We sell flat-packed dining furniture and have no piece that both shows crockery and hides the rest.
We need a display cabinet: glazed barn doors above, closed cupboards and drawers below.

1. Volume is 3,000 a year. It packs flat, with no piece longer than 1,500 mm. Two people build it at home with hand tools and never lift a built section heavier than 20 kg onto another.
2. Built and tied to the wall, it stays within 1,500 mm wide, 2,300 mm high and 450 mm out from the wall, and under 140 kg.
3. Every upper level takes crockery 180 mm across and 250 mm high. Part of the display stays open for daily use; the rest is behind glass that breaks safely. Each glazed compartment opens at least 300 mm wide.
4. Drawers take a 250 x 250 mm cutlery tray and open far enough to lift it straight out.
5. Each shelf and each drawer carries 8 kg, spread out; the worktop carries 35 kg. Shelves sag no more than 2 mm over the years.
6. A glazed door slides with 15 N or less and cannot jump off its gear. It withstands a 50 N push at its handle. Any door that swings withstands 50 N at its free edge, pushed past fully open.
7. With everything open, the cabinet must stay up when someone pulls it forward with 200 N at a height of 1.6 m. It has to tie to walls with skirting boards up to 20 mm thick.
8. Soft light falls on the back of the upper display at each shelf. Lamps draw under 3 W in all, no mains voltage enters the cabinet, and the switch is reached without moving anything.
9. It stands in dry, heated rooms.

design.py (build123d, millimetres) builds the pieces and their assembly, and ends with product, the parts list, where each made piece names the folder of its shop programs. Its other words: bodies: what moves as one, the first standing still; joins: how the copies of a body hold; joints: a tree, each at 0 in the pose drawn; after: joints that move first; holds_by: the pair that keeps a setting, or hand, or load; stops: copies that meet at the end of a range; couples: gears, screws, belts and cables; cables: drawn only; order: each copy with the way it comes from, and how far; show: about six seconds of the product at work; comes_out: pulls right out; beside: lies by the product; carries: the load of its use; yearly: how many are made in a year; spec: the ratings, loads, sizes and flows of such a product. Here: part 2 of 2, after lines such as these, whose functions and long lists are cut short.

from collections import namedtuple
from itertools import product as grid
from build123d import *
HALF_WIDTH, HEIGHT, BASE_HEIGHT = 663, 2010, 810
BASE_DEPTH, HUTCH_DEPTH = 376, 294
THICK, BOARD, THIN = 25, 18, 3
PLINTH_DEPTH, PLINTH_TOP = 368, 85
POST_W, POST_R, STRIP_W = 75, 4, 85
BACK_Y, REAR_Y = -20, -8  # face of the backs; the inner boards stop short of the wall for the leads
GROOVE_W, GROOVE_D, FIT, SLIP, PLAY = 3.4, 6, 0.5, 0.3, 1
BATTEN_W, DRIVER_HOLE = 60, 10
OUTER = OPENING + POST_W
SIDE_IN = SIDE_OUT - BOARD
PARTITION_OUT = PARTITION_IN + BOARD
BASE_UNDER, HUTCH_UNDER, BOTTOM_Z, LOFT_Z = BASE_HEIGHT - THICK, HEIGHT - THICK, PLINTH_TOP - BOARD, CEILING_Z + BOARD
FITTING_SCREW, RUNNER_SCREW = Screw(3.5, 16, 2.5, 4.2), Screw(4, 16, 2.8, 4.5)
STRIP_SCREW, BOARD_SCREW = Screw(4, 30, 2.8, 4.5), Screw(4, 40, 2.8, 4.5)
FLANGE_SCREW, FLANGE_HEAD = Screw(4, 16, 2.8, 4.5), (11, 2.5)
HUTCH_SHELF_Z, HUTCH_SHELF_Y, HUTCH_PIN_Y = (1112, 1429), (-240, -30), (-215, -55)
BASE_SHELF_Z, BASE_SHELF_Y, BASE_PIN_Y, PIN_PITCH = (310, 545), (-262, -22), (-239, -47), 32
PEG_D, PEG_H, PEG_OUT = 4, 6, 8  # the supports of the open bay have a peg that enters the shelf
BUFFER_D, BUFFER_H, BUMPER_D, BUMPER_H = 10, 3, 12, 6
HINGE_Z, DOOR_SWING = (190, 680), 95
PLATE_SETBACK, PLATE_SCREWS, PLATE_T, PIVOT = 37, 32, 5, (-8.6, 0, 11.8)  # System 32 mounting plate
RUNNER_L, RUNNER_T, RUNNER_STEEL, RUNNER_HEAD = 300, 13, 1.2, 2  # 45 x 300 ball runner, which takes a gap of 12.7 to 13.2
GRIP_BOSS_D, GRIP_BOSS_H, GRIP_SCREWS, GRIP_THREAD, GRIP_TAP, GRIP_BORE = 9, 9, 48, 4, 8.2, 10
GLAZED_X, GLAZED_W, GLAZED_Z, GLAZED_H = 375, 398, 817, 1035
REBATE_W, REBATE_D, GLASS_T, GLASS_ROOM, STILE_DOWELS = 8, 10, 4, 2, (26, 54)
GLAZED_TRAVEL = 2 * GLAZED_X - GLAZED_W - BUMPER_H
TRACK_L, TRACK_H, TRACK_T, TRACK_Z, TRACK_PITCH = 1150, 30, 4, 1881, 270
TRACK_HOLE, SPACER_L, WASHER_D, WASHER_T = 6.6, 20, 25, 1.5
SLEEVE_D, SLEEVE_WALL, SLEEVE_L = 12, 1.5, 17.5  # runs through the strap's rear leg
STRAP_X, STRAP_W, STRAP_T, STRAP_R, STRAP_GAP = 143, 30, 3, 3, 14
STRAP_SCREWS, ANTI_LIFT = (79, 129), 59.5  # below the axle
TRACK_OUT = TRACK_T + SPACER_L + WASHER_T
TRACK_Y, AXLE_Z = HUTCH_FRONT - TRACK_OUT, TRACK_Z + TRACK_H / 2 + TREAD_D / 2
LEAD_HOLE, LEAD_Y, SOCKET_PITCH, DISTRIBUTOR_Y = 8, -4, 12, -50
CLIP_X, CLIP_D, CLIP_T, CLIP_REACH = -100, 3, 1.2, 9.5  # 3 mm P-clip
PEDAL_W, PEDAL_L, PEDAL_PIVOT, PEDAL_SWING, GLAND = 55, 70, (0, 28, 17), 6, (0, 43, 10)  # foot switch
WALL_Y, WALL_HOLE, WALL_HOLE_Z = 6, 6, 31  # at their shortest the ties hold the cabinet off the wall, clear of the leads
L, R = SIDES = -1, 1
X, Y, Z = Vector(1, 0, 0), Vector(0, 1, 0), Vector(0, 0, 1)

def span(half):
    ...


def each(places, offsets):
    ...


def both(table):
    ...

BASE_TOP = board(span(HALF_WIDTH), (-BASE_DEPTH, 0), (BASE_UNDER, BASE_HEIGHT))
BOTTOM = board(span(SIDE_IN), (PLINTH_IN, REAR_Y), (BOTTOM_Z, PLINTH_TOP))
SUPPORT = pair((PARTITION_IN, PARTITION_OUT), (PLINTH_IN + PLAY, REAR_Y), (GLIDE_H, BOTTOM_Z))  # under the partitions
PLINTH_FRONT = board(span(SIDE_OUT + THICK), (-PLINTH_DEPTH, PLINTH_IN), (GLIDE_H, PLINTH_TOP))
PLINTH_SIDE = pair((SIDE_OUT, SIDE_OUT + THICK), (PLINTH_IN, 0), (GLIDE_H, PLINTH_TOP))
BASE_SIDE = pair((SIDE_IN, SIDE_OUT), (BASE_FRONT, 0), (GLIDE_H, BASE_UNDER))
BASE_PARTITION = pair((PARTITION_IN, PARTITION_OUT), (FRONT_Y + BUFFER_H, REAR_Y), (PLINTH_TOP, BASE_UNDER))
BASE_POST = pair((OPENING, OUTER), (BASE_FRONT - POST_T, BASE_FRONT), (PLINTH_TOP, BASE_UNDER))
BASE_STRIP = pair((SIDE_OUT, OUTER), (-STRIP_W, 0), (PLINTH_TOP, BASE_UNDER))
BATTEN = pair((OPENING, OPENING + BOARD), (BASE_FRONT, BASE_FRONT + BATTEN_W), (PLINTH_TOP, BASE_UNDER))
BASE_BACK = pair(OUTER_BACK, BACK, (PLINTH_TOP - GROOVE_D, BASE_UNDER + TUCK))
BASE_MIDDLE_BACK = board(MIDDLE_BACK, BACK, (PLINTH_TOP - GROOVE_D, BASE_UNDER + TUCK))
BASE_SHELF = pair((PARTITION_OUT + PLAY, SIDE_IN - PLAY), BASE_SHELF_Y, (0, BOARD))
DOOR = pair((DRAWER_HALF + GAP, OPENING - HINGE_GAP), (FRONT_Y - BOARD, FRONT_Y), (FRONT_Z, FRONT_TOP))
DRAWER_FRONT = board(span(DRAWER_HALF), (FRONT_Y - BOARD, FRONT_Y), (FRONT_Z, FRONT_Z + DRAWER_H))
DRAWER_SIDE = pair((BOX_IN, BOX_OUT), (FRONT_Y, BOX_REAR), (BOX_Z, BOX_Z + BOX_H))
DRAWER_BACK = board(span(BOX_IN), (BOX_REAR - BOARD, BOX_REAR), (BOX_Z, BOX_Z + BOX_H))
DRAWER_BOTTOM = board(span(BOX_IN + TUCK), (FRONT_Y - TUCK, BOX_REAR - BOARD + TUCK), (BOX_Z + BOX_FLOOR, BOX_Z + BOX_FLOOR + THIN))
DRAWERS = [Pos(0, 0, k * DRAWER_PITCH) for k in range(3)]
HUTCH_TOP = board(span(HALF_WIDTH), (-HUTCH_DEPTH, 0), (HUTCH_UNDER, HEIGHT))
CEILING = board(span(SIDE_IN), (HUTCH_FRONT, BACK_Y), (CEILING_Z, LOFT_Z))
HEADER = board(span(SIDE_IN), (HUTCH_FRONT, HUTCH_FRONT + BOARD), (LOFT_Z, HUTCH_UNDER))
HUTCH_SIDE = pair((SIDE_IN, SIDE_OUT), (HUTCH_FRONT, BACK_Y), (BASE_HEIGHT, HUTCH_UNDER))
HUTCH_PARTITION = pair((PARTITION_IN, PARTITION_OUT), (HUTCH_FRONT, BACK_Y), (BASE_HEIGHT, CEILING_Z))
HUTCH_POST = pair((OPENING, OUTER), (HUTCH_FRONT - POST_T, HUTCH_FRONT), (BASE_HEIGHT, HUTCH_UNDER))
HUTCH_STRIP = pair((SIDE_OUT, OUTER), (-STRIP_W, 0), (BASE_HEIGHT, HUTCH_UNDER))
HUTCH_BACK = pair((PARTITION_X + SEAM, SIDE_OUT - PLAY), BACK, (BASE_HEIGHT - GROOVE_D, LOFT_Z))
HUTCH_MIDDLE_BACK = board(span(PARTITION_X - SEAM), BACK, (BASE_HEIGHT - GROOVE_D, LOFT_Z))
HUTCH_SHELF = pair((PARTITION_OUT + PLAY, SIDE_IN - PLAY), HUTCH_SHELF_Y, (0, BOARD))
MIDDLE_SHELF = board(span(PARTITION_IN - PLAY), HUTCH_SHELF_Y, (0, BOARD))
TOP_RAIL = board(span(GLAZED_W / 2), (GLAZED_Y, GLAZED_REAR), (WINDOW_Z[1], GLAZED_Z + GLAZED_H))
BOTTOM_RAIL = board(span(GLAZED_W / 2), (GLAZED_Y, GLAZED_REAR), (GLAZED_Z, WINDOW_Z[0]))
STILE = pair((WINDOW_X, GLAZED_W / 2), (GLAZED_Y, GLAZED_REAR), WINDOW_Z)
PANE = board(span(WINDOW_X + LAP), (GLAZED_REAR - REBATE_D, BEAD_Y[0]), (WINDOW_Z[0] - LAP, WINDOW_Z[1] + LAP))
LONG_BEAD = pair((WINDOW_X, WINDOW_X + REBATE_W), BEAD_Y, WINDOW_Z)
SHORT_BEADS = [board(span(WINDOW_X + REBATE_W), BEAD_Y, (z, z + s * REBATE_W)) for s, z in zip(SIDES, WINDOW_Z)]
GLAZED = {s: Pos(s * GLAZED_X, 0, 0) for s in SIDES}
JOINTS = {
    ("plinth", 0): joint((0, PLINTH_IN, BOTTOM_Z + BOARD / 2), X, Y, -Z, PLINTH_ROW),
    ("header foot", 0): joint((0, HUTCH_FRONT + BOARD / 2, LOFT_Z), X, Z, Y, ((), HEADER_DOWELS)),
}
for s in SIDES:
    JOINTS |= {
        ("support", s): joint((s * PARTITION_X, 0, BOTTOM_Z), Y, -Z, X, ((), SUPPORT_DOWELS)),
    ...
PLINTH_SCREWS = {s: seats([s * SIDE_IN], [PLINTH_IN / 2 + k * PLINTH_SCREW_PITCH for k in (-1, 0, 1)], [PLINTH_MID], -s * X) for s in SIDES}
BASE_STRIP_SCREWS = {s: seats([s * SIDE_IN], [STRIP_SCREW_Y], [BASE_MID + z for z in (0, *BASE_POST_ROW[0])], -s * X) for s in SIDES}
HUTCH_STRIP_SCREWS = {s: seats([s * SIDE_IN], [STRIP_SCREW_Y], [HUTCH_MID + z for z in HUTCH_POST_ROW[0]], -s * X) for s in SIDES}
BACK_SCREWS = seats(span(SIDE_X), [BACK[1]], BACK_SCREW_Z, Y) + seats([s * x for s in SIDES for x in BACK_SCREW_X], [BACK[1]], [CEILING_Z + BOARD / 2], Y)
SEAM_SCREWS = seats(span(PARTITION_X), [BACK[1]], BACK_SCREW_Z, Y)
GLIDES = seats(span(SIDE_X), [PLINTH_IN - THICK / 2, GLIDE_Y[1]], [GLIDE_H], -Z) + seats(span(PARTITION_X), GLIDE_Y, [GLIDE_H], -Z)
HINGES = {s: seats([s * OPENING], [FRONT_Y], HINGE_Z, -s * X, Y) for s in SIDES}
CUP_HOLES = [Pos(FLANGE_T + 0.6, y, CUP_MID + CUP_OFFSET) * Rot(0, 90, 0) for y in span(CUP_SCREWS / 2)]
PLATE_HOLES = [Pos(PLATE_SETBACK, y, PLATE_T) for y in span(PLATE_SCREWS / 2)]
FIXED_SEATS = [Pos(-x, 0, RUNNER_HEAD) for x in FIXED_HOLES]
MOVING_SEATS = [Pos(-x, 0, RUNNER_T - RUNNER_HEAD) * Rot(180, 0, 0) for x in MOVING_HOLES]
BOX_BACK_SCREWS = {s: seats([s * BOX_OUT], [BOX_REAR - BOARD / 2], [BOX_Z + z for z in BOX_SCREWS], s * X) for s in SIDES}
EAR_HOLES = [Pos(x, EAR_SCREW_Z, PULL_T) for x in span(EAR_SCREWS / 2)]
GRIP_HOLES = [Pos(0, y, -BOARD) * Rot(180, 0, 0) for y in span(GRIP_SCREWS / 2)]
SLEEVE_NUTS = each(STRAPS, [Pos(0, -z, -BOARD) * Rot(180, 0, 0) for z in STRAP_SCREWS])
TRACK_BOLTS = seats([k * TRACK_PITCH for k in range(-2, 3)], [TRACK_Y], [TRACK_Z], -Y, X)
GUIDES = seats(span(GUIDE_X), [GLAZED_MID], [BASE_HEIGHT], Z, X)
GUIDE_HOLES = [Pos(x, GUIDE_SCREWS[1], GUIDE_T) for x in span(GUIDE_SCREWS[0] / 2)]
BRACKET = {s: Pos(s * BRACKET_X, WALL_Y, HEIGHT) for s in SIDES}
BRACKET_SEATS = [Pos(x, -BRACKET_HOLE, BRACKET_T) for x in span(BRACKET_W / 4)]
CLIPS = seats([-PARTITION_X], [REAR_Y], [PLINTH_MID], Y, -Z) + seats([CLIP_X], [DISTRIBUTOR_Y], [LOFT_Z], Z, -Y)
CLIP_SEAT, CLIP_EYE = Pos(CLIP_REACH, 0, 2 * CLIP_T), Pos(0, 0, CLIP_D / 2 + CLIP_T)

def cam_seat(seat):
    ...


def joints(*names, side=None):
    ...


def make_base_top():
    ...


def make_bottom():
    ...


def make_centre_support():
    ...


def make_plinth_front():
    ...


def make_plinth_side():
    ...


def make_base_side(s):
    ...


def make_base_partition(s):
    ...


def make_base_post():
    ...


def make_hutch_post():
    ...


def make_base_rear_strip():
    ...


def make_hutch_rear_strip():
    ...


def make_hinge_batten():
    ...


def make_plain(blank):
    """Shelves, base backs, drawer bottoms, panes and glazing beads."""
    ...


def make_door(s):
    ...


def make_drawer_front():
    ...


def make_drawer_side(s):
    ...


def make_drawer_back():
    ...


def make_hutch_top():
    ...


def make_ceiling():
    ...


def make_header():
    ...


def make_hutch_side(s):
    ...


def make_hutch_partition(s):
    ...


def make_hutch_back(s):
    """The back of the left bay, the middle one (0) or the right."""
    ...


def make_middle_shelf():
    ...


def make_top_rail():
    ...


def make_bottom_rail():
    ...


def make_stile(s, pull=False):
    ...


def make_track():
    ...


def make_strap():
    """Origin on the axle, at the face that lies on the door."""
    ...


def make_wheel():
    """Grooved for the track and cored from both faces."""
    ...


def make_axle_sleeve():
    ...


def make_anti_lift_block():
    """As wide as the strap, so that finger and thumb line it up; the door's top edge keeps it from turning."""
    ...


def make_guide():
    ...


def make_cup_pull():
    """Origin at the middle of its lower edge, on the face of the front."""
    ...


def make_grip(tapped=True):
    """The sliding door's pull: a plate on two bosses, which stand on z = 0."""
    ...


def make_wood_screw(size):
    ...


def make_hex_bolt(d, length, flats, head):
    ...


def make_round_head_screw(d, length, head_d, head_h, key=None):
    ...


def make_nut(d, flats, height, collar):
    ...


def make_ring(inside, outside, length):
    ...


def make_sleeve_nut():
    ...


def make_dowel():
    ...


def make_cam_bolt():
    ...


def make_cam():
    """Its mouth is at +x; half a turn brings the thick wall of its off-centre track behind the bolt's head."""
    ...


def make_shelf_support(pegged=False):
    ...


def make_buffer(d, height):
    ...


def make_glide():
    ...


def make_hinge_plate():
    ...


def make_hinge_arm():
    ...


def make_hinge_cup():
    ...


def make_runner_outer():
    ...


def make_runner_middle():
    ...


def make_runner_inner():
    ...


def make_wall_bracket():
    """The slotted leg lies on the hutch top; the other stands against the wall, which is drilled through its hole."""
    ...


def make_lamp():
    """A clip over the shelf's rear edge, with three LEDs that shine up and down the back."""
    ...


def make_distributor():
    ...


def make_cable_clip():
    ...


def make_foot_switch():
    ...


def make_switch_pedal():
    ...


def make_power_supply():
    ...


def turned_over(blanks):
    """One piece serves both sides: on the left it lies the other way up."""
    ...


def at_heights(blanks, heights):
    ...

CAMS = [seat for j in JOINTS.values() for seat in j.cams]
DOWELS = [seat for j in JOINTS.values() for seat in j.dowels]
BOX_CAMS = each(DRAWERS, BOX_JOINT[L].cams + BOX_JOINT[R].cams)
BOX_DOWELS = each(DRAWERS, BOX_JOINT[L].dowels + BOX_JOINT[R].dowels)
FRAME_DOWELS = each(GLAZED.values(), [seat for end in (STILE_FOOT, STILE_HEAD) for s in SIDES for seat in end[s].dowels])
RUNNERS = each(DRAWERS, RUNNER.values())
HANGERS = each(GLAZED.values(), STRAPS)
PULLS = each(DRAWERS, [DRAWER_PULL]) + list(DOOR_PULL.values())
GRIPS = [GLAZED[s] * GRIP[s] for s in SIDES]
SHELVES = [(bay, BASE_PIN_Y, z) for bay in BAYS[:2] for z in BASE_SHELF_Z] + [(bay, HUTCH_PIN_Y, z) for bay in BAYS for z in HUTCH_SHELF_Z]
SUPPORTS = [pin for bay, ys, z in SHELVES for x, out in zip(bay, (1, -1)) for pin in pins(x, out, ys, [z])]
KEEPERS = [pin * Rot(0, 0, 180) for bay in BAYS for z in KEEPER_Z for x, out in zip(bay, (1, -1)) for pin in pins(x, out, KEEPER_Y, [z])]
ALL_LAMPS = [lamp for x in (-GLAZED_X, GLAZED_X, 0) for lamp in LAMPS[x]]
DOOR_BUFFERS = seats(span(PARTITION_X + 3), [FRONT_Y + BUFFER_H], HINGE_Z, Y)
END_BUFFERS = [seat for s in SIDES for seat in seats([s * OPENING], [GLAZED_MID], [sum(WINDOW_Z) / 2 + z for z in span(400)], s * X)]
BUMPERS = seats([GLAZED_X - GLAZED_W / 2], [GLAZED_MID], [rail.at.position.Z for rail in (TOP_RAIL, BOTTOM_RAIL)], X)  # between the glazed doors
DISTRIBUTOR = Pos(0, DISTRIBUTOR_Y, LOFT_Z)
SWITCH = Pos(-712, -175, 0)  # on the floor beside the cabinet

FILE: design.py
SUPPLY = Pos(-710, -40, 20) * Rot(90, 0, 0) * Rot(0, 0, 90)  # on the floor beside the cabinet

if __name__ == "__main__":
    cam, cam_bolt, dowel, buffer = make_cam(), make_cam_bolt(), make_dowel(), make_buffer(BUFFER_D, BUFFER_H)
    fitting_screw, runner_screw, strip_screw, board_screw = map(make_wood_screw, (FITTING_SCREW, RUNNER_SCREW, STRIP_SCREW, BOARD_SCREW))

    strap_screw = make_round_head_screw(5, 16, 9.5, 2.75, key=3)
    flange_screw = make_round_head_screw(FLANGE_SCREW.d, FLANGE_SCREW.length, *FLANGE_HEAD)
    assembly = Compound(children=[
        BASE_TOP.at * make_base_top(),  # Base top-1
        BOTTOM.at * make_bottom(),  # Bottom-1
        *([SUPPORT[s].at for s in SIDES] * make_centre_support()),  # Centre support

        PLINTH_FRONT.at * make_plinth_front(),  # Plinth front-1
        *(turned_over(PLINTH_SIDE) * make_plinth_side()),  # Plinth side
        BASE_SIDE[L].at * make_base_side(L),  # Left base side-1
        BASE_SIDE[R].at * make_base_side(R),  # Right base side-1
        BASE_PARTITION[L].at * make_base_partition(L),  # Left base partition-1
        BASE_PARTITION[R].at * make_base_partition(R),  # Right base partition-1
        *(turned_over(BASE_POST) * make_base_post()),  # Base post

        *(turned_over(BASE_STRIP) * make_base_rear_strip()),  # Base rear strip
        *(turned_over(BATTEN) * make_hinge_batten()),  # Hinge batten
        *(turned_over(BASE_BACK) * make_plain(BASE_BACK[R])),  # Base outer back
        BASE_MIDDLE_BACK.at * make_plain(BASE_MIDDLE_BACK),  # Base middle back-1
        *(at_heights(BASE_SHELF.values(), BASE_SHELF_Z) * make_plain(BASE_SHELF[R])),  # Base shelf
        DOOR[L].at * make_door(L),  # Left door-1
        DOOR[R].at * make_door(R),  # Right door-1
        *(each(DRAWERS, [DRAWER_FRONT.at]) * make_drawer_front()),  # Drawer front
        *(each(DRAWERS, [DRAWER_SIDE[L].at]) * make_drawer_side(L)),  # Left drawer side
        *(each(DRAWERS, [DRAWER_SIDE[R].at]) * make_drawer_side(R)),  # Right drawer side
        *(each(DRAWERS, [DRAWER_BACK.at]) * make_drawer_back()),  # Drawer back
        *(each(DRAWERS, [DRAWER_BOTTOM.at]) * make_plain(DRAWER_BOTTOM)),  # Drawer bottom
        HUTCH_TOP.at * make_hutch_top(),  # Hutch top-1
        CEILING.at * make_ceiling(),  # Ceiling-1
        HEADER.at * make_header(),  # Header-1
        HUTCH_SIDE[L].at * make_hutch_side(L),  # Left hutch side-1
        HUTCH_SIDE[R].at * make_hutch_side(R),  # Right hutch side-1
        HUTCH_PARTITION[L].at * make_hutch_partition(L),  # Left hutch partition-1
        HUTCH_PARTITION[R].at * make_hutch_partition(R),  # Right hutch partition-1
        *(turned_over(HUTCH_POST) * make_hutch_post()),  # Hutch post
        *(turned_over(HUTCH_STRIP) * make_hutch_rear_strip()),  # Hutch rear strip
        HUTCH_BACK[L].at * make_hutch_back(L),  # Left hutch back-1
        HUTCH_BACK[R].at * make_hutch_back(R),  # Right hutch back-1
        HUTCH_MIDDLE_BACK.at * make_hutch_back(0),  # Middle hutch back-1
        *(at_heights(HUTCH_SHELF.values(), HUTCH_SHELF_Z) * make_plain(HUTCH_SHELF[R])),  # Hutch shelf
        *(at_heights([MIDDLE_SHELF], HUTCH_SHELF_Z) * make_middle_shelf()),  # Middle shelf
        *(each(GLAZED.values(), [TOP_RAIL.at]) * make_top_rail()),  # Top rail
        *(each(GLAZED.values(), [BOTTOM_RAIL.at]) * make_bottom_rail()),  # Bottom rail
        *([GLAZED[L] * STILE[R].at, GLAZED[R] * turned_over(STILE)[0]] * make_stile(R)),  # Inner stile
        GLAZED[L] * STILE[L].at * make_stile(L, pull=True),  # Left outer stile-1
        GLAZED[R] * STILE[R].at * make_stile(R, pull=True),  # Right outer stile-1
        *(each(GLAZED.values(), [PANE.at]) * make_plain(PANE)),  # Pane
        *(each(GLAZED.values(), turned_over(LONG_BEAD)) * make_plain(LONG_BEAD[R])),  # Long glazing bead
        *(each(GLAZED.values(), [bead.at for bead in SHORT_BEADS]) * make_plain(SHORT_BEADS[0])),  # Short glazing bead
        TRACK_BOLTS[2] * make_track(),  # Track-1
        *(HANGERS * make_strap()),  # Hanger strap
        *(each(HANGERS, [Pos(0, 0, -STRAP_GAP / 2)]) * make_wheel()),  # Wheel
        *(each(HANGERS, [Pos(0, 0, -SLEEVE_L / 2)]) * make_axle_sleeve()),  # Axle sleeve
        *(each(HANGERS, [Pos(0, -ANTI_LIFT, 0)]) * make_anti_lift_block()),  # Anti-lift block
        *(GUIDES * make_guide()),  # Door guide
        *(PULLS * make_cup_pull()),  # Cup pull
        *(GRIPS * make_grip()),  # Sliding door pull
        *([cam_seat(seat) * Rot(0, 0, 180) for seat in CAMS] * cam),  # Cam
        *(CAMS * cam_bolt),  # Cam bolt
        *(DOWELS * dowel),  # Dowel
        *([cam_seat(seat) * Rot(0, 0, 180) for seat in BOX_CAMS] * cam),  # Drawer cam
        *(BOX_CAMS * cam_bolt),  # Drawer cam bolt
        *(BOX_DOWELS * dowel),  # Drawer dowel
        *(FRAME_DOWELS * dowel),  # Frame dowel
        *(both(PLINTH_SCREWS) * board_screw),  # Plinth screw
        *((both(BASE_STRIP_SCREWS) + both(HUTCH_STRIP_SCREWS)) * strip_screw),  # Strip screw
        *(each(DRAWERS, both(BOX_BACK_SCREWS)) * board_screw),  # Drawer back screw
        *((BACK_SCREWS + SEAM_SCREWS) * flange_screw),  # Back screw
        *(GLIDES * make_glide()),  # Glide
        *(SUPPORTS[:-8] * make_shelf_support()),  # Shelf support
        *(SUPPORTS[-8:] * make_shelf_support(pegged=True)),  # Pegged shelf support
        *(KEEPERS * make_shelf_support()),  # Shelf keeper
        *(both(HINGES) * make_hinge_plate()),  # Hinge plate
        *(both(HINGES) * make_hinge_arm()),  # Hinge arm
        *(both(HINGES) * make_hinge_cup()),  # Hinge cup
        *(each(both(HINGES), PLATE_HOLES) * fitting_screw),  # Hinge plate screw
        *(each(both(HINGES), CUP_HOLES) * fitting_screw),  # Hinge cup screw
        *(DOOR_BUFFERS * buffer),  # Door buffer
        *(END_BUFFERS * buffer),  # End buffer
        *(BUMPERS * make_buffer(BUMPER_D, BUMPER_H)),  # Meeting buffer
        *(RUNNERS * make_runner_outer()),  # Runner cabinet rail
        *(RUNNERS * make_runner_middle()),  # Runner middle rail
        *(RUNNERS * make_runner_inner()),  # Runner drawer rail
        *(each(RUNNERS, FIXED_SEATS) * runner_screw),  # Cabinet rail screw
        *(each(RUNNERS, MOVING_SEATS) * runner_screw),  # Drawer rail screw
        *(each(PULLS, EAR_HOLES) * fitting_screw),  # Cup pull screw
        *(each(GRIPS, GRIP_HOLES) * make_round_head_screw(GRIP_THREAD, 25, 8, 3.1)),  # Sliding pull screw
        *(each(GUIDES, GUIDE_HOLES) * fitting_screw),  # Guide screw
        *(TRACK_BOLTS * make_round_head_screw(6, 55, 10.5, 3.3, key=4)),  # Track bolt
        *(each(TRACK_BOLTS, [Pos(0, 0, -TRACK_T - SPACER_L)]) * make_ring(6.4, 12, SPACER_L)),  # Track spacer
        *([bolt * Pos(0, 0, -z) for z in (TRACK_OUT, TRACK_OUT + BOARD + WASHER_T) for bolt in TRACK_BOLTS] * make_ring(6.4, WASHER_D, WASHER_T)),  # Track washer
        *(each(TRACK_BOLTS, [Pos(0, 0, -TRACK_OUT - BOARD - WASHER_T) * Rot(180, 0, 0)]) * make_nut(6, 10, 5.2, 1.8)),  # Track nut
        *(each(HANGERS, [Pos(0, 0, STRAP_T)]) * make_hex_bolt(8, 30, 13, 5.3)),  # Axle bolt
        *(each(HANGERS, [Pos(0, 0, -SLEEVE_L) * Rot(180, 0, 0)]) * make_nut(8, 13, 6.8, 2.4)),  # Axle nut
        *(each(HANGERS, [Pos(0, -z, STRAP_T) for z in STRAP_SCREWS]) * strap_screw),  # Strap screw
        *(each(GLAZED.values(), SLEEVE_NUTS) * make_sleeve_nut()),  # Sleeve nut
        *(each(HANGERS, [Pos(0, -ANTI_LIFT, STRAP_T)]) * strap_screw),  # Anti-lift screw
        *(list(BRACKET.values()) * make_wall_bracket()),  # Wall bracket
        *(each(BRACKET.values(), BRACKET_SEATS) * flange_screw),  # Bracket screw
        *(ALL_LAMPS * make_lamp()),  # LED lamp
        DISTRIBUTOR * make_distributor(),  # Distributor-1
        *(CLIPS * make_cable_clip()),  # Cable clip
        *(each(CLIPS, [CLIP_SEAT]) * flange_screw),  # Clip screw
        SWITCH * make_foot_switch(),  # Foot switch-1
        SWITCH * make_switch_pedal(),  # Switch pedal-1
        SUPPLY * make_power_supply(),  # Power supply-1
    ])


def lot(name, count, k=0):
    """The names of the k-th lot of so many copies."""
    return [f"{name}-{k * count + n + 1}" for n in range(count)]


def lots(k, counts):
    return [copy for name, count in counts.items() for copy in lot(name, count, k)]


def among(name, places, chosen):
    return [f"{name}-{places.index(place) + 1}" for place in chosen]


def put(copies, way=None, travel=50, **more):
    return {"put": [copies] if isinstance(copies, str) else copies, **({"from": way, "travel": travel} if way else {}), **more}


def aside(name, steps, *way, **more):
    return [{"group": name, "steps": steps}, put("@" + name, *way, **more)]


def pegs(*butts):
    """Bolts and dowels go into the face of a board."""
    return [put(among("Cam bolt", CAMS, j.cams) + among("Dowel", DOWELS, j.dowels), j.dowels[0].z_axis.direction) for j in butts]


def turn_cam(copy, seat, through_front=False, onward=()):
    out = seat.x_axis.direction
    path = [out * POST_W, -Y * BASE_DEPTH] if through_front else [out * 20, *onward]
    return put(copy, path=path, turn={"at": cam_seat(seat).position, "axis": out, "angle": 180})


def lock(*butts, **way):
    return [turn_cam(*among("Cam", CAMS, [seat]), seat, **way) for j in butts for seat in j.cams]


def tilt_in(s, z):
    """A shelf is tilted to pass the post."""
    return {"turn": {"at": (s * (PARTITION_OUT + PLAY), 0, z + BOARD), "axis": -s * Y, "angle": 30}}


def glazed_steps(k, s):
    stiles = [f"Inner stile-{k + 1}", f"{HAND[s]} outer stile-1"]
    steps = [put(f"Bottom rail-{k + 1}"), put(lot("Frame dowel", 4, 2 * k), Z), put(stiles, Z), put(lot("Frame dowel", 4, 2 * k + 1), Z),
             put(f"Top rail-{k + 1}", Z), put(f"Pane-{k + 1}", Y), put(lot("Short glazing bead", 2, k), Y), put(lot("Long glazing bead", 2, k), Y),
             put(f"Sliding door pull-{k + 1}", -Y), put(lot("Sliding pull screw", 2, k), Y)]
    for n in (2 * k + 1, 2 * k + 2):
        steps += aside(f"hanger {n}", [put(f"Hanger strap-{n}"), put(f"Wheel-{n}", -Z, 60), put(f"Axle sleeve-{n}", Y),
                                       put(f"Axle bolt-{n}", -Y), put(f"Axle nut-{n}", Y)], -Y)
    steps += [put(lot("Sleeve nut", 4, k), Y), put(lot("Strap screw", 4, k), -Y)]
    if s == R:
        steps += [put(lot("Meeting buffer", 2), -X)]
    blocks = [put(f"Anti-lift block-{2 * k + n}", path=[way * X * (STRAP_W + 5), -Y * 50]) for n, way in ((1, 1), (2, -1))]
    return [*aside(f"{HAND[s]} glazed door", steps, path=[[0, 0, 8], [0, -150, 0]]), *blocks, put(lot("Anti-lift screw", 2, k), -Y)]


def drawer_steps(k):
    steps = [put(f"Drawer front-{k + 1}"), put(lot("Drawer cam bolt", 2, k) + lot("Drawer dowel", 2, k), Y),
             put([f"{HAND[s]} drawer side-{k + 1}" for s in SIDES], Y), *map(turn_cam, lot("Drawer cam", 2, k), BOX_CAMS[2 * k:]),
             put(f"Drawer bottom-{k + 1}", Y, RUNNER_L + 20), put(f"Drawer back-{k + 1}", Y), put(f"Cup pull-{k + 1}", -Y), put(lot("Cup pull screw", 2, k), -Y)]
    for n, s in enumerate(SIDES, 2 * k):
        steps += [put(lot("Drawer back screw", 2, n), s * X), put(f"Runner drawer rail-{n + 1}", s * X), put(lot("Drawer rail screw", 3, n), s * X)]
    return aside(f"drawer {k + 1}", steps, -Y, BASE_DEPTH)


def door_steps(k, s):
    steps = [put(f"{HAND[s]} door-1"), *[put([f"Hinge cup-{n}", f"Hinge arm-{n}"], Y) for n in (2 * k + 1, 2 * k + 2)],
             put(lot("Hinge cup screw", 4, k), Y), put(f"Cup pull-{k + 4}", -Y), put(lot("Cup pull screw", 2, k + 3), -Y)]
    return aside(f"{HAND[s]} hinged door", steps, -Y, 120)


def leads(x, z, k):
    """Plus and minus from a lamp through the back, up behind it, and across the ceiling to the distributor."""
    side, top = x / GLAZED_X, LOFT_Z + 7
    for pole, colour in zip(span(1), ("red plastic", "black plastic")):
        rise, socket = x + pole + 10 * (k % 2) - 5, (k - 2.5) * SOCKET_PITCH + pole
        across = [((u, BACK_Y + pole, top + 4 * (k % 2)), -side * X) for u in (rise - 20 * side, socket + 15 * side)] if side else []
        yield {"d": 1.5, "finish": colour, "through": [["carcass", *way] for way in [
            ((x + pole, HUTCH_SHELF_Y[1] + 8, z), Y), ((x + pole, BACK_Y + 5, z), Y), ((rise, LEAD_Y, z + 20), Z), ((rise, LEAD_Y, LOFT_Z), Z),
            *across, ((socket, -38, top), -Y)]]}

def feeds():
    """Plus and minus from the supply to the foot switch, then behind the plinth, through both clips and on to the distributor."""
    gland, (low, high) = (SWITCH * Pos(GLAND)).position, [(clip * CLIP_EYE).position for clip in CLIPS]
    plug, behind, rise = SUPPLY.position + Vector(-31, -14, 0), WALL_Y / 2, (low.X + high.X) / 2
    for pole, colour in zip(span(CLIP_D / 4), ("red plastic", "black plastic")):
        z, up, x, y = gland.Z + pole, Z * pole, rise - pole, DISTRIBUTOR_Y - pole
        to_switch = [(plug + up, -X), ((plug.X - 16, plug.Y - 25, z), -Y), (gland - X + up, -Y)]
        onward = [(gland + X + up, Y), ((-HALF_WIDTH - 5, -80, z), Y), ((-HALF_WIDTH - 5, -10, z), Y), ((-OUTER, behind, z), X), ((-SIDE_IN, behind, z), X),
                  (low - X * 10 + up, X), (low + X * 10 + up, X), ((x, LEAD_Y, PLINTH_TOP), Z), ((x, behind, BASE_UNDER), Z), ((x, behind, BASE_HEIGHT), Z),
                  ((x, LEAD_Y, LOFT_Z), Z), ((x, BACK_Y, LOFT_Z + 18), -Y), ((high.X - 10, y, high.Z), X), ((high.X + 10, y, high.Z), X),
                  ((-3.5 * SOCKET_PITCH, y, LOFT_Z + 7), X)]
        for run in (to_switch, onward):
            yield {"d": 1.5, "finish": colour, "through": [["carcass", *way] for way in run]}


HAND = {L: "Left", R: "Right"}
base = [put("Bottom-1"), *pegs(*joints("support", "base partition foot", "batten foot")), put(lot("Centre support", 2), -Z)]
frame = [put("Ceiling-1"), *pegs(*joints("header foot", "hutch partition head")), put("Header-1", Z),
         *aside("track", [put("Track-1"), put(lot("Track bolt", 5), -Y, 60), put(lot("Track spacer", 5), Y), put(lot("Track washer", 5), Y)], -Y),
         put(lot("Track washer", 5, 1), Y, 20), put(lot("Track nut", 5), Y, 20)]
posts = []
for k, s in enumerate(SIDES):
    runners = [put(copies, -s * X) for n in range(k, 6, 2)
               for copies in (lots(n, {"Runner cabinet rail": 1, "Runner middle rail": 1}), lot("Cabinet rail screw", 3, n))]
    base += aside(f"{HAND[s]} partition", [put(f"{HAND[s]} base partition-1"), *runners], Z) + lock(JOINTS["base partition foot", s])
    base += aside(f"{HAND[s]} base end", [put(f"{HAND[s]} base side-1"), put(f"Plinth side-{k + 1}", s * X), put(f"Base rear strip-{k + 1}", s * X),
                                          put(lot("Plinth screw", 3, k) + lot("Strip screw", 3, k), -s * X), *pegs(JOINTS["bottom end", s])], s * X)
    base += lock(JOINTS["bottom end", s])
    base += aside(f"{HAND[s]} batten", [put(f"Hinge batten-{k + 1}"), put(lot("Hinge plate", 2, k), -s * X), put(lot("Hinge plate screw", 4, k), -s * X)], Z)
    base += aside(f"{HAND[s]} base post", [put(f"Base post-{k + 1}"), *pegs(*joints("base post", "batten", side=s))], -Y)
    base += lock(JOINTS["base post", s], onward=[Y * BATTEN_W, Z * BASE_HEIGHT]) + lock(JOINTS["batten", s])
    frame += aside(f"{HAND[s]} hutch end", [put(f"{HAND[s]} hutch side-1"), put(f"Hutch rear strip-{k + 1}", s * X), put(lot("Strip screw", 3, k + 2), -s * X),
                                            *pegs(*joints("ceiling end", "header end", side=s))], s * X)
    frame += lock(*joints("ceiling end", "header end", side=s))
    posts += aside(f"{HAND[s]} hutch post", [put(f"Hutch post-{k + 1}"), *pegs(JOINTS["hutch post", s]), put(lot("End buffer", 2, k), -s * X)], -Y)
    posts += lock(JOINTS["hutch post", s], through_front=True)
base += aside("plinth", [put("Plinth front-1"), *pegs(*joints("plinth", "plinth corner"))], -Y) + lock(*joints("plinth"))
base += [put(lot("Glide", len(GLIDES)), -Z), put(lot("Base outer back", 2) + ["Base middle back-1"], Z, BASE_HEIGHT), put(lot("Door buffer", 4), -Y)]
base += aside("base top", [put("Base top-1"), *pegs(*joints("base side head", "base partition head", "batten head"))], Z)
base += lock(*joints("base side head", "base partition head"), through_front=True)
base += [put(lot("Door guide", 2), Z), put(lot("Guide screw", 4), Z), *pegs(*joints("hutch side foot", "hutch partition foot"))]
# The hutch is built up on the base: the partitions, the light frame of sides, ceiling and header, the posts, then the backs from behind
hutch = [put([f"{HAND[s]} hutch partition-1" for s in SIDES], Z), *lock(*joints("hutch partition foot")), *aside("hutch frame", frame, Z, 60),
         *lock(*joints("hutch side foot", "hutch partition head"), through_front=True), *posts,
         put(["Left hutch back-1", "Middle hutch back-1", "Right hutch back-1"], path=[Z * (GROOVE_D + 2), Y * 50]),
         put(lot("Back screw", len(BACK_SCREWS + SEAM_SCREWS)), Y), put("Distributor-1", Z, 150),
         *[put(f"{name}-{n}", clip.z_axis.direction, 150) for n, clip in enumerate(CLIPS, 1) for name in ("Cable clip", "Clip screw")],
         *aside("hutch top", [put("Hutch top-1"), *pegs(*joints("hutch side head"))], Z), *lock(*joints("hutch side head")),
         put(lot("Wall bracket", 2), Z), put(lot("Bracket screw", 4), Z)]
SHELF_NAMES = lot("Base shelf", 4) + lot("Hutch shelf", 4) + lot("Middle shelf", 2)
SHELF_PINS = [lot("Shelf support", 4, k) for k in range(8)] + [lot("Pegged shelf support", 4, k) for k in range(2)]
HUTCH_WALLS = [("Left hutch side-1", "Left hutch partition-1"), ("Right hutch partition-1", "Right hutch side-1"),
               ("Left hutch partition-1", "Right hutch partition-1")]  # in the order of the bays
shelves = []
for k, (name, supports, (bay, _, z)) in enumerate(zip(SHELF_NAMES, SHELF_PINS, SHELVES)):
    move = {"way": -Y, "travel": BASE_DEPTH, **tilt_in(R if bay[0] > 0 else L, z)} if k < 8 else {"path": [Z * (PEG_H + 2), -Y * BASE_DEPTH]}
    shelves += [put(two, path=[-s * X * POST_W, -Y * BASE_DEPTH]) for two, s in zip((supports[:2], supports[2:]), SIDES)]
    shelves += [put(name, **move)] if k < 4 else aside(f"lit shelf {k - 3}", [put(name), put(f"LED lamp-{k - 3}", Y)], **move)
    if k > 3:
        shelves += [put(keeper, path=[-s * X * POST_W, -Y * BASE_DEPTH]) for keeper, s in zip(lot("Shelf keeper", 2, k - 4), SIDES)]

DECOR, ANTHRACITE, BLACK = "pine", "#333435 paint", "#222325 paint"
MADE = {
    ("MDF", ANTHRACITE): ["Base top", "Hutch top", "Left hutch back", "Middle hutch back", "Right hutch back"],
    ("MDF", DECOR): ["Bottom", "Centre support", "Plinth front", "Plinth side", "Base post", "Base rear strip", "Hinge batten", "Base outer back",
                     "Base middle back", "Base shelf", "Drawer front", "Drawer back", "Drawer bottom", "Ceiling", "Header", "Hutch post",
                     "Hutch rear strip", "Hutch shelf", "Middle shelf", "Top rail", "Bottom rail", "Inner stile",
                     *[f"{hand} {name}" for hand in HAND.values() for name in ("base side", "base partition", "door", "drawer side", "hutch side", "hutch partition", "outer stile")]],
    ("PVC", "#b89d6c plastic"): ["Long glazing bead", "Short glazing bead"],
    ("mild steel S235", BLACK): ["Track"], ("steel DC01", BLACK): ["Hanger strap"], ("mild steel S235", "zinc steel"): ["Axle sleeve"],
    ("acetal (POM)", "black plastic"): ["Wheel", "Door guide", "Anti-lift block"], ("zinc", BLACK): ["Cup pull", "Sliding door pull"],
}
STANDARD = {
    "zinc steel": {"Plinth screw": "WOOD 4x40", "Drawer back screw": "WOOD 4x40", "Strip screw": "WOOD 4x30", "Cabinet rail screw": "WOOD 4x16",
                   "Drawer rail screw": "WOOD 4x16", "Hinge plate screw": "WOOD 3.5x16", "Hinge cup screw": "WOOD 3.5x16",
                   "Sliding pull screw": "ISO7045 M4x25", "Track nut": "ISO7040 M6"},
    "blackened steel": {"Cup pull screw": "WOOD 3.5x16", "Guide screw": "WOOD 3.5x16", "Track bolt": "ISO7380 M6x55", "Axle bolt": "ISO4017 M8x30",
                        "Axle nut": "ISO7040 M8", "Strap screw": "ISO7380 M5x16", "Anti-lift screw": "ISO7380 M5x16"},
    "black rubber": {"Door buffer": "FOOT 10x3", "End buffer": "FOOT 10x3", "Meeting buffer": "FOOT 12x6"},
}


def unit(name, material, finish, grams, *thread):
    threads = {"threads": [dict(zip(("male", "d", "pitch", "from", "to"), thread))]} if thread else {}
    return {"bought": name, "material": material, "finish": finish, "grams": grams, **threads}


CAM = unit("cabinet cam fitting 15 x 13, board 18, for bolt 24 or 34, zinc", "zinc", "zinc", 7.9)
CAM_BOLT = unit("cam connector bolt 34, wood thread, 5 mm hole, for 15 mm cam", "zinc steel", "zinc steel", 8.7, True, 6.2, -2.2, (0, 0, 0), (0, 0, -11))
DOWEL = unit("beech dowel pin 8 x 30", "beech", "beech", 1)
HINGE, SLIDE = "clip-on concealed hinge 35 mm, inset, soft-closing, 95 deg", "telescopic drawer slide 45 x 300, full extension, soft-close, 35 kg"
FLANGED = unit("washer-head chipboard screw 4 x 16, head 11, cross recess", "zinc steel", "zinc steel", 2.4, True, 4, -1.8, (0, 0, 0), (0, 0, -FLANGE_SCREW.length))
FOOT_SWITCH = "in-line foot switch for furniture lighting, latching, 2 A, single-pole"

product = {
    "name": "Display cabinet with sliding barn doors",
    "yearly": 3000,
    "pieces": {
        **{name: {"folder": name.lower().replace(" ", "_").replace("-", "_"), "material": material, "finish": finish} for (material, finish), names in MADE.items() for name in names},
        **{name: {"bought": size, "finish": finish} for finish, parts in STANDARD.items() for name, size in parts.items()},
        "Cam": CAM, "Drawer cam": CAM, "Cam bolt": CAM_BOLT, "Drawer cam bolt": CAM_BOLT, "Dowel": DOWEL, "Drawer dowel": DOWEL, "Frame dowel": DOWEL,
        "Back screw": FLANGED, "Bracket screw": FLANGED, "Clip screw": FLANGED,
        "Pane": unit("toughened glass 276 x 882 x 4, ground edges", "glass", "clear", 2440),
        "Glide": unit("screw-in furniture glide 16 x 3, plastic, wood thread 3.5 x 16", "mild steel", "black plastic", 2, True, 3.5, -1.6, (0, 0, 0), (0, 0, -16)),
        **{f"Shelf {part}": unit("shelf support with plate, 5 mm pin, 10 x 12, 15 kg", "zamak", "nickel", 4.7) for part in ("support", "keeper")},
        "Pegged shelf support": unit("shelf support with plate and locating peg, 5 mm pin, 10 x 12, 15 kg", "zamak", "nickel", 5.2),
        **{f"Hinge {part}": unit(HINGE, "mild steel", "nickel", grams) for part, grams in (("plate", 15), ("arm", 33), ("cup", 19))},
        **{f"Runner {part} rail": unit(SLIDE, "zinc steel", "zinc steel", grams) for part, grams in (("cabinet", 178), ("middle", 168), ("drawer", 134))},
        "Track washer": unit("large or penny washer M6, 25 x 1.5, zinc steel", "mild steel", "blackened steel", 5.4),
        "Track spacer": unit("aluminium round spacer M6 x 20, plain, outside 12", "aluminium", BLACK, 4.4),
        "Sleeve nut": unit("sleeve nut M5 x 12, flat head 14, hexagon socket 4, steel", "mild steel S235", "zinc steel", 4.3, False, 5, 0.8, (0, 0, -12), (0, 0, -2.7)),
        "Wall bracket": unit("slotted anti-tip angle bracket 70 x 40 x 40 x 2", "zinc steel", "zinc steel", 63),
        "LED lamp": unit("clip-on LED shelf lamp 12 V 0.25 W, three white LEDs and resistor, for 18 mm board", "PC", "white plastic", 12),
        "Distributor": unit("six-way plug distributor 12 V 3 A, self-adhesive", "ABS", "black plastic", 20),
        "Cable clip": unit("nylon P-clip 3 mm, 10 wide, M4, black", "pa6", "black plastic", 0.5),
        "Foot switch": unit(FOOT_SWITCH, "abs", "black plastic", 54), "Switch pedal": unit(FOOT_SWITCH, "abs", "grey plastic", 20),
        "Power supply": unit("plug-in power supply 230 V to 12 V, 0.5 A, 6 W", "black plastic", "black plastic", 65),
    },
    "bodies": {"carcass": ["Bottom-1"], "pedal": ["Switch pedal-1"]},
    "joins": [["Distributor-1", "Ceiling-1", "glue"], ["Meeting buffer-1", "Top rail-2", "glue"], ["Meeting buffer-2", "Bottom rail-2", "glue"],
              *[[peg, piece, "glue"] for s, support in zip(SIDES, lot("Centre support", 2))
                for peg in among("Dowel", DOWELS, JOINTS["support", s].dowels) for piece in ("Bottom-1", support)],
              *[[shelf, pin, "rests"] for shelf, supports in zip(SHELF_NAMES, SHELF_PINS) for pin in supports],
              *[[lamp, shelf, "clamp"] for lamp, shelf in zip(lot("LED lamp", 6), SHELF_NAMES[4:])],
              *[[keeper, wall, "glue"] for keeper, wall in zip(lot("Shelf keeper", len(KEEPERS)), [wall for walls in HUTCH_WALLS for wall in 2 * walls])]],
    "joints": [{"name": "switch", "type": "hinge", "on": "carcass", "moves": "pedal", "at": (SWITCH * Pos(PEDAL_PIVOT)).position, "axis": X, "range": [0, PEDAL_SWING]}],
    "stops": [], "couples": [],
    "cables": [*feeds(), *[lead for k, lamp in enumerate(sorted(ALL_LAMPS, key=lambda at: at.position.X)) for lead in leads(lamp.position.X, lamp.position.Z, k)]],
    "order": [*base, *hutch, *shelves,
              *[step for k, s in enumerate(SIDES) for step in glazed_steps(k, s) + door_steps(k, s)], *[step for k in range(3) for step in drawer_steps(k)],
              put(["Foot switch-1", "Switch pedal-1"], -X), put("Power supply-1", -X)],
    "show": [{"move": {"switch": PEDAL_SWING}, "seconds": 0.3}, {"light": True, "seconds": 0.3}, {"move": {"switch": 0}, "seconds": 0.2},
             {"move": {"left glazed door": GLAZED_TRAVEL}, "seconds": 1.2}, {"move": {"left glazed door": 0}, "seconds": 1},
             {"move": {"right glazed door": GLAZED_TRAVEL, "left door": DOOR_SWING, "right door": DOOR_SWING}, "seconds": 1.5},
             {"move": {f"{name} {k + 1}": RUNNER_L / 2 * (3 - k) / 3 for k in range(3) for name in ("left runner", "right runner", "drawer")}, "seconds": 1.5}],
    "carries": [{"on": ["Base top-1"], "newtons": 400}, *[{"on": [name], "newtons": 100} for name in SHELF_NAMES + lot("Drawer bottom", 3)]],
    "beside": ["Power supply-1"],  # in use it sits in a wall socket
    "spec": {"size": [2 * HALF_WIDTH, BASE_DEPTH + WALL_Y, HEIGHT], "grams": 114000, "volts": 12, "watts": 1.5},  # the height is without the wall ties
}
product["pieces"]["Sliding door pull"]["threads"] = [
    {"male": False, "d": GRIP_THREAD, "pitch": 0.7, "from": (0, y, 0), "to": (0, y, GRIP_TAP)} for y in span(GRIP_SCREWS / 2)]

for k, s in enumerate(SIDES):
    door, glazed = f"{HAND[s].lower()} door", f"{HAND[s].lower()} glazed door"
    inner, outer = f"Inner stile-{k + 1}", f"{HAND[s]} outer stile-1"
    product["bodies"][door] = [f"{HAND[s]} door-1", *lots(k, {"Hinge cup": 2, "Hinge cup screw": 4}), *lots(k + 3, {"Cup pull": 1, "Cup pull screw": 2})]
    product["bodies"][glazed] = [inner, outer, *lots(k, {
        "Top rail": 1, "Bottom rail": 1, "Frame dowel": 8, "Pane": 1, "Long glazing bead": 2, "Short glazing bead": 2, "Sliding door pull": 1,
        "Sliding pull screw": 2, "Hanger strap": 2, "Axle sleeve": 2, "Axle bolt": 2, "Axle nut": 2, "Strap screw": 4, "Sleeve nut": 4,
        "Anti-lift screw": 2, "Anti-lift block": 2})]
    product["joints"] += [
        {"name": door, "type": "hinge", "on": "carcass", "moves": door, "at": (HINGES[s][0] * Pos(PIVOT)).position, "axis": s * Z,
         "range": [0, DOOR_SWING], "holds_by": [f"Hinge arm-{2 * k + 1}", f"Hinge cup-{2 * k + 1}"]},
        {"name": glazed, "type": "slide", "on": "carcass", "moves": glazed, "at": (s * GLAZED_X, TRACK_Y, TRACK_Z), "axis": -s * X, "range": [0, GLAZED_TRAVEL]}]
    product["stops"] += [{"joint": door, "at": 0, "between": [f"{HAND[s]} door-1", f"Door buffer-{2 * k + 1}"]},
                         {"joint": glazed, "at": 0, "between": [outer, f"End buffer-{2 * k + 1}"]},
                         {"joint": glazed, "at": GLAZED_TRAVEL, "between": ["Top rail-1", "Meeting buffer-1"]}]
    stiles, rails = (outer, inner)[::-s], (f"Bottom rail-{k + 1}", f"Top rail-{k + 1}")
    for peg, (rail, stile, _) in zip(lot("Frame dowel", 8, k), grid(rails, stiles, STILE_DOWELS)):
        product["joins"] += [[peg, rail, "glue"], [peg, stile, "glue"]]
    product["joins"] += [[bead, frame, "glue"] for bead, frame in zip(lots(k, {"Long glazing bead": 2, "Short glazing bead": 2}), stiles + rails)]
    product["joins"] += [[f"Pane-{k + 1}", frame, "glue"] for frame in stiles + rails]
    product["joins"] += [[pad, f"Hutch post-{k + 1}", "glue"] for pad in lot("End buffer", 2, k)]
    product["joins"] += [[pad, f"{HAND[s]} base partition-1", "glue"] for pad in lot("Door buffer", 2, k)]
    for n in (2 * k + 1, 2 * k + 2):
        product["bodies"][f"wheel {n}"] = [f"Wheel-{n}"]
        product["joints"] += [{"name": f"wheel {n}", "type": "hinge", "on": glazed, "moves": f"wheel {n}", "at": HANGERS[n - 1].position, "axis": Y}]
        product["couples"] += [{"follows": f"wheel {n}", "drive": glazed, "friction": True, "between": [f"Wheel-{n}", "Track-1"]}]
product["bodies"]["right glazed door"] += lot("Meeting buffer", 2)
for k in range(3):
    left, right, drawer = (f"{name} {k + 1}" for name in ("left runner", "right runner", "drawer"))
    product["bodies"] |= {left: [f"Runner middle rail-{2 * k + 1}"], right: [f"Runner middle rail-{2 * k + 2}"]}
    product["bodies"][drawer] = lots(k, {
        "Drawer front": 1, "Left drawer side": 1, "Right drawer side": 1, "Drawer back": 1, "Drawer bottom": 1, "Drawer cam": 2, "Drawer cam bolt": 2,
        "Drawer dowel": 2, "Drawer back screw": 4, "Runner drawer rail": 2, "Drawer rail screw": 6, "Cup pull": 1, "Cup pull screw": 2})
    half_way = {"type": "slide", "axis": -Y, "range": [0, RUNNER_L / 2]}
    product["joints"] += [
        {"name": left, "on": "carcass", "moves": left, "at": RUNNERS[2 * k].position, **half_way},
        {"name": right, "on": "carcass", "moves": right, "at": RUNNERS[2 * k + 1].position, "after": {drawer: RUNNER_L / 2}, **half_way},
        {"name": drawer, "on": left, "moves": drawer, "at": RUNNERS[2 * k].position, "comes_out": True, **half_way}]  # once the catches are lifted
